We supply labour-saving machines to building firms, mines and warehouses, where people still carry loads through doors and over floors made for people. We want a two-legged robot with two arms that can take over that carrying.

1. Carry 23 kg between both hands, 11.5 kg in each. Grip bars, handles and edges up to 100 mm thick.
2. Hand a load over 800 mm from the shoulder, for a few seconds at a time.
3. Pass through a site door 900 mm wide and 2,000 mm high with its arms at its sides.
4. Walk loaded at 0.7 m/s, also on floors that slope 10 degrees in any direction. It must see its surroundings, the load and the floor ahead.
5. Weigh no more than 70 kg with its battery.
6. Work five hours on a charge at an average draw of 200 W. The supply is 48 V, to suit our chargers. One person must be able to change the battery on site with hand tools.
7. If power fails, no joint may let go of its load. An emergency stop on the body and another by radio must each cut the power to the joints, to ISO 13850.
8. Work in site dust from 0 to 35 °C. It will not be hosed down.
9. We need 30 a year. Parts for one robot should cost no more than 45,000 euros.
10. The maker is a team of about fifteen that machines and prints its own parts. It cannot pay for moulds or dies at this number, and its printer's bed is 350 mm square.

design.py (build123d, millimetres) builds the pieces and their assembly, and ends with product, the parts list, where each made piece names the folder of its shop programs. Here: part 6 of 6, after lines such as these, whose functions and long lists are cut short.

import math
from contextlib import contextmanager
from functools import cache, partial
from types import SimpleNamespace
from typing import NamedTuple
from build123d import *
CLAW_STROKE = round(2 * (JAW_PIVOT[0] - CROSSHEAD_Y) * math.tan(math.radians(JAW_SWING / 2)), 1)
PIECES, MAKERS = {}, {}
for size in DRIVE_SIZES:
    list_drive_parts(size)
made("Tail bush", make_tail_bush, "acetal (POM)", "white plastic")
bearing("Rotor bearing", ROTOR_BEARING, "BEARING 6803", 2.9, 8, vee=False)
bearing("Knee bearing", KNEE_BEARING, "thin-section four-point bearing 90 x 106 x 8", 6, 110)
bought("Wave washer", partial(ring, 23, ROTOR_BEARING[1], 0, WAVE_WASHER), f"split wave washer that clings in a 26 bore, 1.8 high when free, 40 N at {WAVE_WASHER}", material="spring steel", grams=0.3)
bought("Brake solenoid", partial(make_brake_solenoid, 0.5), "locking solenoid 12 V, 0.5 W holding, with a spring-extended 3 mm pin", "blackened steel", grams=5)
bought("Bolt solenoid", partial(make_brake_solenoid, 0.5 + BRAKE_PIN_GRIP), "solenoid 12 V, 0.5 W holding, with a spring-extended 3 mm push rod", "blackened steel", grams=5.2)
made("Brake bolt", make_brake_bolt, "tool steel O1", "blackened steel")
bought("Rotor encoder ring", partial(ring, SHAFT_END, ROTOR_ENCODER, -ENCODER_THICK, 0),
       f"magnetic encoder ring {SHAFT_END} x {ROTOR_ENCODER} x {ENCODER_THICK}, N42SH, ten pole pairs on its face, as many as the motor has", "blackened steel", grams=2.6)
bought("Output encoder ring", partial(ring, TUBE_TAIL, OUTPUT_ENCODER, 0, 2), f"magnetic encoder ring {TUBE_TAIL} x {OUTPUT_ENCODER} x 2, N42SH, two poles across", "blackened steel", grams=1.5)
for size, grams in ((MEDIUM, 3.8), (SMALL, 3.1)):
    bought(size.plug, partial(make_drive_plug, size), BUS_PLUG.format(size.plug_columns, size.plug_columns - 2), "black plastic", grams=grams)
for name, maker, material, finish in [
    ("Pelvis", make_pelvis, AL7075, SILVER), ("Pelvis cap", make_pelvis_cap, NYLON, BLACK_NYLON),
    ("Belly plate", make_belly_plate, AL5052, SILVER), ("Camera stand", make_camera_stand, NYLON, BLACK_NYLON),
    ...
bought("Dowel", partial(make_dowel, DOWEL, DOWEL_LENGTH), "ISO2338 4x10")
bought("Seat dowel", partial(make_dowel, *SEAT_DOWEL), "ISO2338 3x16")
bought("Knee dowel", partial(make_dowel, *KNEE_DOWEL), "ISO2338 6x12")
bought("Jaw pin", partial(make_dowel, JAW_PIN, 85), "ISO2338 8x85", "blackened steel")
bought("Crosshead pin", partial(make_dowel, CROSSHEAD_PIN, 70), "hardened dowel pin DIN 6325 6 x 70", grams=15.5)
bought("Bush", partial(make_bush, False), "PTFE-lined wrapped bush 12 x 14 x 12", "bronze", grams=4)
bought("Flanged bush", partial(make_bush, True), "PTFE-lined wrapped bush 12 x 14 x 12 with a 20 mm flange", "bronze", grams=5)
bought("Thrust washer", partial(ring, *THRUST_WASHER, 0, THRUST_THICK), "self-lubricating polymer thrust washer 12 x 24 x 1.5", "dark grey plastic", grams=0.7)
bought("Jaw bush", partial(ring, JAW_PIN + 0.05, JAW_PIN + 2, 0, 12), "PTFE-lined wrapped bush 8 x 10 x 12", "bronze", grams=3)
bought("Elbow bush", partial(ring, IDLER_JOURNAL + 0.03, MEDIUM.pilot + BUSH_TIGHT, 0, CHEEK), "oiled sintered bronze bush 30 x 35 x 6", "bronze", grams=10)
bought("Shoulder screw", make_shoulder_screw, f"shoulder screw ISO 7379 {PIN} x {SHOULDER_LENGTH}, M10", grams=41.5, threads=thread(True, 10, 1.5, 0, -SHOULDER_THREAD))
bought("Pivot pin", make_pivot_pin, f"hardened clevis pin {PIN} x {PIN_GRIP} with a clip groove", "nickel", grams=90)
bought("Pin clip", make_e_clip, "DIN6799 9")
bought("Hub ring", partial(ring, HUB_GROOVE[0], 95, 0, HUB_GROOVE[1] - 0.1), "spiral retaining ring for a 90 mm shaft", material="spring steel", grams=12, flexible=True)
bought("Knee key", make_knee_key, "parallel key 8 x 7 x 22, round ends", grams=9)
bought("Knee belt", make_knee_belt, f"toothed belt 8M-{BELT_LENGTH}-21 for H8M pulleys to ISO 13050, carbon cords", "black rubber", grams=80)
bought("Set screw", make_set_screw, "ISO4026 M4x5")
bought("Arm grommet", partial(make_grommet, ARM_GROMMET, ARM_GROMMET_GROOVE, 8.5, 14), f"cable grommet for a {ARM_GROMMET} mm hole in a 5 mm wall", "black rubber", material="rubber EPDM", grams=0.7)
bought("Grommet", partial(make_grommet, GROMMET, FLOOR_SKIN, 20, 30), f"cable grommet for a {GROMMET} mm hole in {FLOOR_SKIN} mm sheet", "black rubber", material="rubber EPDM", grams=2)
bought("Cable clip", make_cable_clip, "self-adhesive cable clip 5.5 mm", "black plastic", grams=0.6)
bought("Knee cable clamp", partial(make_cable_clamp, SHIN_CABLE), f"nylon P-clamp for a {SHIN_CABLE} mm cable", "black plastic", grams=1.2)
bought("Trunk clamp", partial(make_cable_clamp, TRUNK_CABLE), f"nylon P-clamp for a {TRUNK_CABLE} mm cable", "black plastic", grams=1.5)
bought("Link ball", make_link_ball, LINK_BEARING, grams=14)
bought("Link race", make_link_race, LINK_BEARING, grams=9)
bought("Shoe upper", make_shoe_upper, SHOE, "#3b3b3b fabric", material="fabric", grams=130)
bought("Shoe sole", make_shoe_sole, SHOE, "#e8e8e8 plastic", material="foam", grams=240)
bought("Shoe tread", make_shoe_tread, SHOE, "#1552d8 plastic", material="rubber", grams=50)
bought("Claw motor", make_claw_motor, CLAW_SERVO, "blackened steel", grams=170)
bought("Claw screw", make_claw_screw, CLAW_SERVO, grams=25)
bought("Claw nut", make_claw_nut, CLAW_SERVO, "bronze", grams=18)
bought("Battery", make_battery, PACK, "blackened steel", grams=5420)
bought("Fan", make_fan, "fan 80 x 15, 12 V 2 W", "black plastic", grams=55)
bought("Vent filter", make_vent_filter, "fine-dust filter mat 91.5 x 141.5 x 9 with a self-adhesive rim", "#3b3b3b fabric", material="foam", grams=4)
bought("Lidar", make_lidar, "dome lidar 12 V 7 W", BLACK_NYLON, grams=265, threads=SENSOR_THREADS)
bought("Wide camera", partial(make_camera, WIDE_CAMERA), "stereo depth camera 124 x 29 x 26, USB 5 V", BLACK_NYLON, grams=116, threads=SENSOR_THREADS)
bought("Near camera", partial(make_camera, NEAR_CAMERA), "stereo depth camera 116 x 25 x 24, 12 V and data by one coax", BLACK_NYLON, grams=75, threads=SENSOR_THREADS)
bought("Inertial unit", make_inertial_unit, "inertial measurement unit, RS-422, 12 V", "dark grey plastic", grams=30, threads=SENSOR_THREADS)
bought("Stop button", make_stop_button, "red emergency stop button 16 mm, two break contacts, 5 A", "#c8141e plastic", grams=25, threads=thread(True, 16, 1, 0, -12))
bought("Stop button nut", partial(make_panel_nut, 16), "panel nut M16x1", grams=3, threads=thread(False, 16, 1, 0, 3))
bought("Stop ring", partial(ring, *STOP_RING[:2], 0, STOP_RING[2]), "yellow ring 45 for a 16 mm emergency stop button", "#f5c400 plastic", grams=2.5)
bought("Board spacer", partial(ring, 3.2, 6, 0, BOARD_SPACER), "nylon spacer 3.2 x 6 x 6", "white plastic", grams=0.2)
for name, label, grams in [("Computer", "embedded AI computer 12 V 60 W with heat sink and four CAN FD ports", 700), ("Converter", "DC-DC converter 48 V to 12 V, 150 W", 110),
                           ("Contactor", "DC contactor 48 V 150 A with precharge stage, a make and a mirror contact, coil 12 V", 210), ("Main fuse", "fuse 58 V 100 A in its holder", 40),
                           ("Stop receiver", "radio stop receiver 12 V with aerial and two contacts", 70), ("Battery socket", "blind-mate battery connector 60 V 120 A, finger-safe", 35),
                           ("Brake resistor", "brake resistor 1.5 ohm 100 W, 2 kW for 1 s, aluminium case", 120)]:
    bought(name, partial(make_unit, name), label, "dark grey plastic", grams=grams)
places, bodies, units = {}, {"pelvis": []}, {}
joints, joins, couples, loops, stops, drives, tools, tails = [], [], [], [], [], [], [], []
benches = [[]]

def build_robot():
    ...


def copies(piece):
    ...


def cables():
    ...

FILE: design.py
def pose(seconds, left=None, right=None, both=None, **waist):
    moves = {f"waist {name}": value for name, value in waist.items()}
    for side, own in (("left", left), ("right", right)):
        moves.update({f"{side} {name.replace('_', ' ')}": value for name, value in {**(both or {}), **(own or {})}.items()})
    return {"move": moves, "seconds": seconds}


STRIDE = dict(hip_pitch=42, knee=60, ankle_pitch=-16, hip_roll=5, hip_yaw=8, ankle_roll=-5, shoulder_pitch=-15, elbow=25, shoulder_roll=8)
STANCE = dict(hip_pitch=0, knee=0, ankle_pitch=0, hip_roll=0, hip_yaw=0, ankle_roll=0, shoulder_pitch=22, elbow=45, shoulder_roll=4)
SIDESTEP = {**STANCE, "hip_pitch": 12, "knee": 20, "ankle_pitch": -8, "hip_roll": 24, "ankle_roll": -15, "shoulder_roll": 20}
SHOW = [pose(0.8, left=SIDESTEP, right=STANCE, roll=-5),
        pose(0.8, left=STRIDE, right=STANCE, yaw=-8, roll=-3),
        pose(0.6, both=STANCE, yaw=0, roll=0),
        pose(0.8, left=STANCE, right=STRIDE, yaw=8, roll=3),
        pose(1.2, both={**STANCE, "shoulder_pitch": 50, "elbow": 35, "arm_twist": -12, "wrist": -20, "claw_twist": 80}, yaw=0, roll=0, pitch=26),
        pose(0.5, both=dict(claw=0.8 * CLAW_STROKE)),
        pose(1.2, both=dict(shoulder_pitch=15, elbow=95, wrist=-35, forearm_twist=15), pitch=-4),
        pose(1.3, both=dict(shoulder_pitch=75, elbow=55, wrist=-55, forearm_twist=0), yaw=48, pitch=4),
        pose(0.5, both=dict(claw=0, shoulder_roll=18)),
        pose(1.3, both=dict(shoulder_pitch=0, shoulder_roll=0, elbow=0, wrist=0, arm_twist=0, claw_twist=0), yaw=0, pitch=0)]


if __name__ == "__main__":
    build_robot()
    assembly = Compound(children=[
        *copies("Pelvis"),  # Pelvis
        *copies("Drive housing Y"),  # Drive housing Y
        *copies("Seat dowel"),  # Seat dowel
        *copies("Stator N"),  # Stator N
        *copies("Rotor shaft N"),  # Rotor shaft N
        *copies("Rotor N"),  # Rotor N
        *copies("Rotor bearing inner"),  # Rotor bearing inner
        *copies("Rotor bearing outer"),  # Rotor bearing outer
        *copies("End bell M"),  # End bell M
        *copies("Wave washer"),  # Wave washer
        *copies("Brake solenoid"),  # Brake solenoid
        *copies("Cap screw M2.5x4"),  # Cap screw M2.5x4
        *copies("Cap screw M2.5x20"),  # Cap screw M2.5x20
        *copies("Brake star M"),  # Brake star M
        *copies("Rotor encoder ring"),  # Rotor encoder ring
        *copies("Ring gear M"),  # Ring gear M
        *copies("Output ring M"),  # Output ring M
        *copies("Sun gear M"),  # Sun gear M
        *copies("Output flange Y"),  # Output flange Y
        *copies("Output bearing M inner"),  # Output bearing M inner
        *copies("Output bearing M outer"),  # Output bearing M outer
        *copies("Sleeve shim M"),  # Sleeve shim M
        *copies("Seal sleeve M"),  # Seal sleeve M
        *copies("Cable tube Y"),  # Cable tube Y
        *copies("Dowel"),  # Dowel
        *copies("Cap screw M4x6"),  # Cap screw M4x6
        *copies("Clamp ring M"),  # Clamp ring M
        *copies("Cap screw M2.5x6"),  # Cap screw M2.5x6
        *copies("Lip seal M"),  # Lip seal M
        *copies("Output encoder ring"),  # Output encoder ring
        *copies("Driver board M"),  # Driver board M
        *copies("Drive plug"),  # Drive plug
        *copies("Drive cap M"),  # Drive cap M
        *copies("Tail bush"),  # Tail bush
        *copies("Cap screw M3x20"),  # Cap screw M3x20
        *copies("Pelvis cap"),  # Pelvis cap
        *copies("Camera stand"),  # Camera stand
        *copies("Near camera"),  # Near camera
        *copies("Cap screw M3x8"),  # Cap screw M3x8
        *copies("Belly plate"),  # Belly plate
        *copies("Tapping screw 2.9x9.5"),  # Tapping screw 2.9x9.5
        *copies("Inertial unit"),  # Inertial unit
        *copies("Button screw M3x6"),  # Button screw M3x6
        *copies("Button screw M3x8"),  # Button screw M3x8
        *copies("Hip bracket"),  # Hip bracket
        *copies("Drive housing R"),  # Drive housing R
        *copies("Stator L"),  # Stator L
        *copies("Rotor shaft L"),  # Rotor shaft L
        *copies("Rotor L"),  # Rotor L
        *copies("End bell L"),  # End bell L
        *copies("Bolt solenoid"),  # Bolt solenoid
        *copies("Brake bolt"),  # Brake bolt
        *copies("Brake star R"),  # Brake star R
        *copies("Ring gear R"),  # Ring gear R
        *copies("Output ring R"),  # Output ring R
        *copies("Sun gear R"),  # Sun gear R
        *copies("Output flange L"),  # Output flange L
        *copies("Output bearing L inner"),  # Output bearing L inner
        *copies("Output bearing L outer"),  # Output bearing L outer
        *copies("Sleeve shim L"),  # Sleeve shim L
        *copies("Seal sleeve L"),  # Seal sleeve L
        *copies("Cable tube L"),  # Cable tube L
        *copies("Clamp ring L"),  # Clamp ring L
        *copies("Lip seal L"),  # Lip seal L
        *copies("Driver board L"),  # Driver board L
        *copies("Drive cap L"),  # Drive cap L
        *copies("Cap screw M4x16"),  # Cap screw M4x16
        *copies("Hip drum"),  # Hip drum
        *copies("Set screw"),  # Set screw
        *copies("Hip cap"),  # Hip cap
        *copies("Cap screw M5x14"),  # Cap screw M5x14
        *copies("Hip elbow"),  # Hip elbow
        *copies("Cap screw M6x16"),  # Cap screw M6x16
        *copies("Thigh frame"),  # Thigh frame
        *copies("Knee dowel"),  # Knee dowel
        *copies("Belt eccentric"),  # Belt eccentric
        *copies("Cap screw M5x12"),  # Cap screw M5x12
        *copies("Drive housing L"),  # Drive housing L
        *copies("Brake star L"),  # Brake star L
        *copies("Ring gear L"),  # Ring gear L
        *copies("Output ring L"),  # Output ring L
        *copies("Sun gear L"),  # Sun gear L
        *copies("Knee hub"),  # Knee hub
        *copies("Knee plate"),  # Knee plate
        *copies("Knee bearing inner"),  # Knee bearing inner
        *copies("Knee bearing outer"),  # Knee bearing outer
        *copies("Knee key"),  # Knee key
        *copies("Knee pulley"),  # Knee pulley
        *copies("Hub ring"),  # Hub ring
        *copies("Knee belt"),  # Knee belt
        *copies("Sunk screw M4x12"),  # Sunk screw M4x12
        *copies("Drive pulley"),  # Drive pulley
        *copies("Cap screw M6x14"),  # Cap screw M6x14
        *copies("Knee cable clamp"),  # Knee cable clamp
        *copies("Thigh inner cover"),  # Thigh inner cover
        *copies("Drive housing M"),  # Drive housing M
        *copies("Stator M"),  # Stator M
        *copies("Rotor shaft M"),  # Rotor shaft M
        *copies("Rotor M"),  # Rotor M
        *copies("Output flange M"),  # Output flange M
        *copies("Cable tube M"),  # Cable tube M
        *copies("Cable clip"),  # Cable clip
        *copies("Upper thigh cover"),  # Upper thigh cover
        *copies("Lower thigh cover"),  # Lower thigh cover
        *copies("Cap screw M3x12"),  # Cap screw M3x12
        *copies("Shin left half"),  # Shin left half
        *copies("Flanged bush"),  # Flanged bush
        *copies("Cap screw M5x10"),  # Cap screw M5x10
        *copies("Ankle crank"),  # Ankle crank
        *copies("Crank pin"),  # Crank pin
        *copies("Ankle rod"),  # Ankle rod
        *copies("Pin clip"),  # Pin clip
        *copies("Shin right half"),  # Shin right half
        *copies("Knee ring"),  # Knee ring
        *copies("Button screw M3x12"),  # Button screw M3x12
        *copies("Ankle bracket"),  # Ankle bracket
        *copies("Ankle spacer"),  # Ankle spacer
        *copies("Rod spacer"),  # Rod spacer
        *copies("Drive housing A"),  # Drive housing A
        *copies("Stator S"),  # Stator S
        *copies("Rotor shaft S"),  # Rotor shaft S
        *copies("Rotor S"),  # Rotor S
        *copies("End bell S"),  # End bell S
        *copies("Brake star S"),  # Brake star S
        *copies("Ring gear S"),  # Ring gear S
        *copies("Output ring S"),  # Output ring S
        *copies("Sun gear S"),  # Sun gear S
        *copies("Output flange A"),  # Output flange A
        *copies("Output bearing A inner"),  # Output bearing A inner
        *copies("Output bearing A outer"),  # Output bearing A outer
        *copies("Sleeve shim A"),  # Sleeve shim A
        *copies("Seal sleeve A"),  # Seal sleeve A
        *copies("Cable tube A"),  # Cable tube A
        *copies("Cap screw M3x6"),  # Cap screw M3x6
        *copies("Clamp ring A"),  # Clamp ring A
        *copies("Lip seal A"),  # Lip seal A
        *copies("Driver board S"),  # Driver board S
        *copies("Drive plug S"),  # Drive plug S
        *copies("Drive cap S"),  # Drive cap S
        *copies("Cap screw M3x30"),  # Cap screw M3x30
        *copies("Ankle cap"),  # Ankle cap
        *copies("Cap screw M4x12"),  # Cap screw M4x12
        *copies("Foot bracket"),  # Foot bracket
        *copies("Cap screw M6x25"),  # Cap screw M6x25
        *copies("Foot plate"),  # Foot plate
        *copies("Sunk screw M5x20"),  # Sunk screw M5x20
        *copies("Shoe last"),  # Shoe last
        *copies("Cap screw M4x8"),  # Cap screw M4x8
        *copies("Shoe upper"),  # Shoe upper
        *copies("Shoe sole"),  # Shoe sole
        *copies("Shoe tread"),  # Shoe tread
        *copies("Pivot pin"),  # Pivot pin
        *copies("Hip oval cover"),  # Hip oval cover
        *copies("Sunk screw M3x8"),  # Sunk screw M3x8
        *copies("Waist post"),  # Waist post
        *copies("Cap screw M5x16"),  # Cap screw M5x16
        *copies("Waist cross"),  # Waist cross
        *copies("Bearing cap"),  # Bearing cap
        *copies("Bush"),  # Bush
        *copies("Thrust washer"),  # Thrust washer
        *copies("Cap screw M3x10"),  # Cap screw M3x10
        *copies("Torso floor"),  # Torso floor
        *copies("Grommet"),  # Grommet
        *copies("Waist hanger"),  # Waist hanger
        *copies("Left waist bracket"),  # Left waist bracket
        *copies("Drive housing N"),  # Drive housing N
        *copies("Cable tube N"),  # Cable tube N
        *copies("Waist crank"),  # Waist crank
        *copies("Waist link"),  # Waist link
        *copies("Link race"),  # Link race
        *copies("Link ball"),  # Link ball
        *copies("Button screw M8x35"),  # Button screw M8x35
        *copies("Left pod"),  # Left pod
        *copies("Waist disc"),  # Waist disc
        *copies("Tapping screw 2.9x13"),  # Tapping screw 2.9x13
        *copies("Right waist bracket"),  # Right waist bracket
        *copies("Right pod"),  # Right pod
        *copies("Sunk screw M4x16"),  # Sunk screw M4x16
        *copies("Shoulder screw"),  # Shoulder screw
        *copies("Left battery cradle"),  # Left battery cradle
        *copies("Right battery cradle"),  # Right battery cradle
        *copies("Cap screw M4x10"),  # Cap screw M4x10
        *copies("Battery socket"),  # Battery socket
        *copies("Main fuse"),  # Main fuse
        *copies("Contactor"),  # Contactor
        *copies("Board spacer"),  # Board spacer
        *copies("Power board"),  # Power board
        *copies("Side plate"),  # Side plate
        *copies("Corner post"),  # Corner post
        *copies("Button screw M3x10"),  # Button screw M3x10
        *copies("Shoulder mount"),  # Shoulder mount
        *copies("Fan"),  # Fan
        *copies("Button screw M3x18"),  # Button screw M3x18
        *copies("Side vent"),  # Side vent
        *copies("Vent filter"),  # Vent filter
        *copies("Exhaust vent"),  # Exhaust vent
        *copies("Torso deck"),  # Torso deck
        *copies("Computer"),  # Computer
        *copies("Converter"),  # Converter
        *copies("Control board"),  # Control board
        *copies("Air scoop"),  # Air scoop
        *copies("Trunk clamp"),  # Trunk clamp
        *copies("Torso brace"),  # Torso brace
        *copies("Top beam"),  # Top beam
        *copies("Stop receiver"),  # Stop receiver
        *copies("Button screw M4x10"),  # Button screw M4x10
        *copies("Left hood"),  # Left hood
        *copies("Right hood"),  # Right hood
        *copies("Top block"),  # Top block
        *copies("Lidar bracket"),  # Lidar bracket
        *copies("Lidar"),  # Lidar
        *copies("Sensor bracket"),  # Sensor bracket
        *copies("Wide camera"),  # Wide camera
        *copies("Torso face"),  # Torso face
        *copies("Rear box"),  # Rear box
        *copies("Brake resistor"),  # Brake resistor
        *copies("Back panel"),  # Back panel
        *copies("Stop ring"),  # Stop ring
        *copies("Stop button"),  # Stop button
        *copies("Stop button nut"),  # Stop button nut
        *copies("Battery"),  # Battery
        *copies("Chest panel"),  # Chest panel
        *copies("Wing screw M5x10"),  # Wing screw M5x10
        *copies("Shoulder elbow"),  # Shoulder elbow
        *copies("Arm beam"),  # Arm beam
        *copies("Arm grommet"),  # Arm grommet
        *copies("Arm housing"),  # Arm housing
        *copies("Cap screw M6x18"),  # Cap screw M6x18
        *copies("Shoulder yoke"),  # Shoulder yoke
        *copies("Yoke cap"),  # Yoke cap
        *copies("Yoke cover"),  # Yoke cover
        *copies("Elbow idler"),  # Elbow idler
        *copies("Elbow cheek"),  # Elbow cheek
        *copies("Elbow bridge"),  # Elbow bridge
        *copies("Elbow bush"),  # Elbow bush
        *copies("Left elbow cover"),  # Left elbow cover
        *copies("Left arm cover"),  # Left arm cover
        *copies("Right elbow cover"),  # Right elbow cover
        *copies("Right arm cover"),  # Right arm cover
        *copies("Hand housing"),  # Hand housing
        *copies("Drive housing S"),  # Drive housing S
        *copies("Output flange S"),  # Output flange S
        *copies("Output bearing S inner"),  # Output bearing S inner
        *copies("Output bearing S outer"),  # Output bearing S outer
        *copies("Sleeve shim S"),  # Sleeve shim S
        *copies("Seal sleeve S"),  # Seal sleeve S
        *copies("Cable tube S"),  # Cable tube S
        *copies("Clamp ring S"),  # Clamp ring S
        *copies("Lip seal S"),  # Lip seal S
        *copies("Cap screw M3x16"),  # Cap screw M3x16
        *copies("Wrist housing"),  # Wrist housing
        *copies("Cap screw M4x14"),  # Cap screw M4x14
        *copies("Wrist cap"),  # Wrist cap
        *copies("Crosshead"),  # Crosshead
        *copies("Claw nut"),  # Claw nut
        *copies("Crosshead pin"),  # Crosshead pin
        *copies("Jaw"),  # Jaw
        *copies("Jaw bush"),  # Jaw bush
        *copies("Jaw pad"),  # Jaw pad
        *copies("Palm plate"),  # Palm plate
        *copies("Claw body"),  # Claw body
        *copies("Jaw pin"),  # Jaw pin
        *copies("Claw motor"),  # Claw motor
        *copies("Claw screw"),  # Claw screw
        *copies("Wrist bracket"),  # Wrist bracket
        *copies("Wrist plate"),  # Wrist plate
        *copies("Shoulder oval cover"),  # Shoulder oval cover
    ])
    product = {
        "name": "Industrial biped robot",
        "yearly": 30,
        "pieces": PIECES, "bodies": bodies, "joins": joins, "joints": joints, "couples": couples, "loops": loops, "stops": stops,
        "drives": drives, "tools": tools, "balances": True,
        # Rails: battery 48 V, 100 A peak, switched by its own button -> battery socket -> main fuse -> two contactors in series -> power board (bus, 2 kW brake chopper).
        #   48 V ahead of the contactors -> 4 A fuse on the power board -> converter -> 12 V, 10 A: control board, computer, fans, stop receiver, contactor coils.
        #   From the computer: 12 V for both lidars, near cameras and inertial unit, USB 5 V for the wide camera. 12 V and 3.3 V on each driver board: gates, brake, controller, encoders.
        # Branches (48 V pair; signal lead with CAN pair and enable line) from the power board, each with its own fuse, each limb with its own CAN FD bus to the computer:
        #   each leg, 30 A, 40 A peak: hip yaw, hip roll, hip pitch, knee, ankle pitch, ankle roll; the left one begins with the waist yaw;
        #   each arm, 15 A, 25 A peak: shoulder pitch, shoulder roll, arm twist, elbow, forearm twist, wrist, claw twist, claw servo; each waist crank, 10 A, 14 A peak, on its side's arm bus.
        #   A drive takes at most 25 A (L, R), 14 A (M, N, Y) or 6 A (S, A) from the bus, which is rated torque at full speed; the computer shares each branch's peak among its drives.
        #   The trunk is one braid round both legs' cables, the inertial unit's lead and the pelvis camera's coax; these two run from the computer.
        # Each driver board passes its branch on from one plug to the other. The crimped contacts go through the tubes and snap into the plugs: nothing is spliced.
        #   A pole has three contacts of 13 A on the L and M boards (30 A side by side), and two on the S board (20 A).
        # Each motor (three leads, 4, 2.5 or 0.75 mm2) and brake solenoid (two leads) hangs on its own driver board, whose two chips read the encoder rings.
        # Stop, in two channels: one contact each of stop button and stop receiver lies in series with each contactor's coil, and the control board checks both mirror contacts before a start.
        #   Either contactor cuts the supply and, by its make contact, the enable line; without that each driver board's gates and brake solenoid are dead, whatever the bus does.
        "cables": cables(),
        "order": benches[0],  # each cable is drawn through its tube and plugged in, outside the drive's cap, before the joint's covers go on; those steps are left out
        "show": SHOW,
        "spec": {"size": [None, None, 1700], "grams": 70000, "volts": 48, "watts": 200, "run_hours": 5},
    }
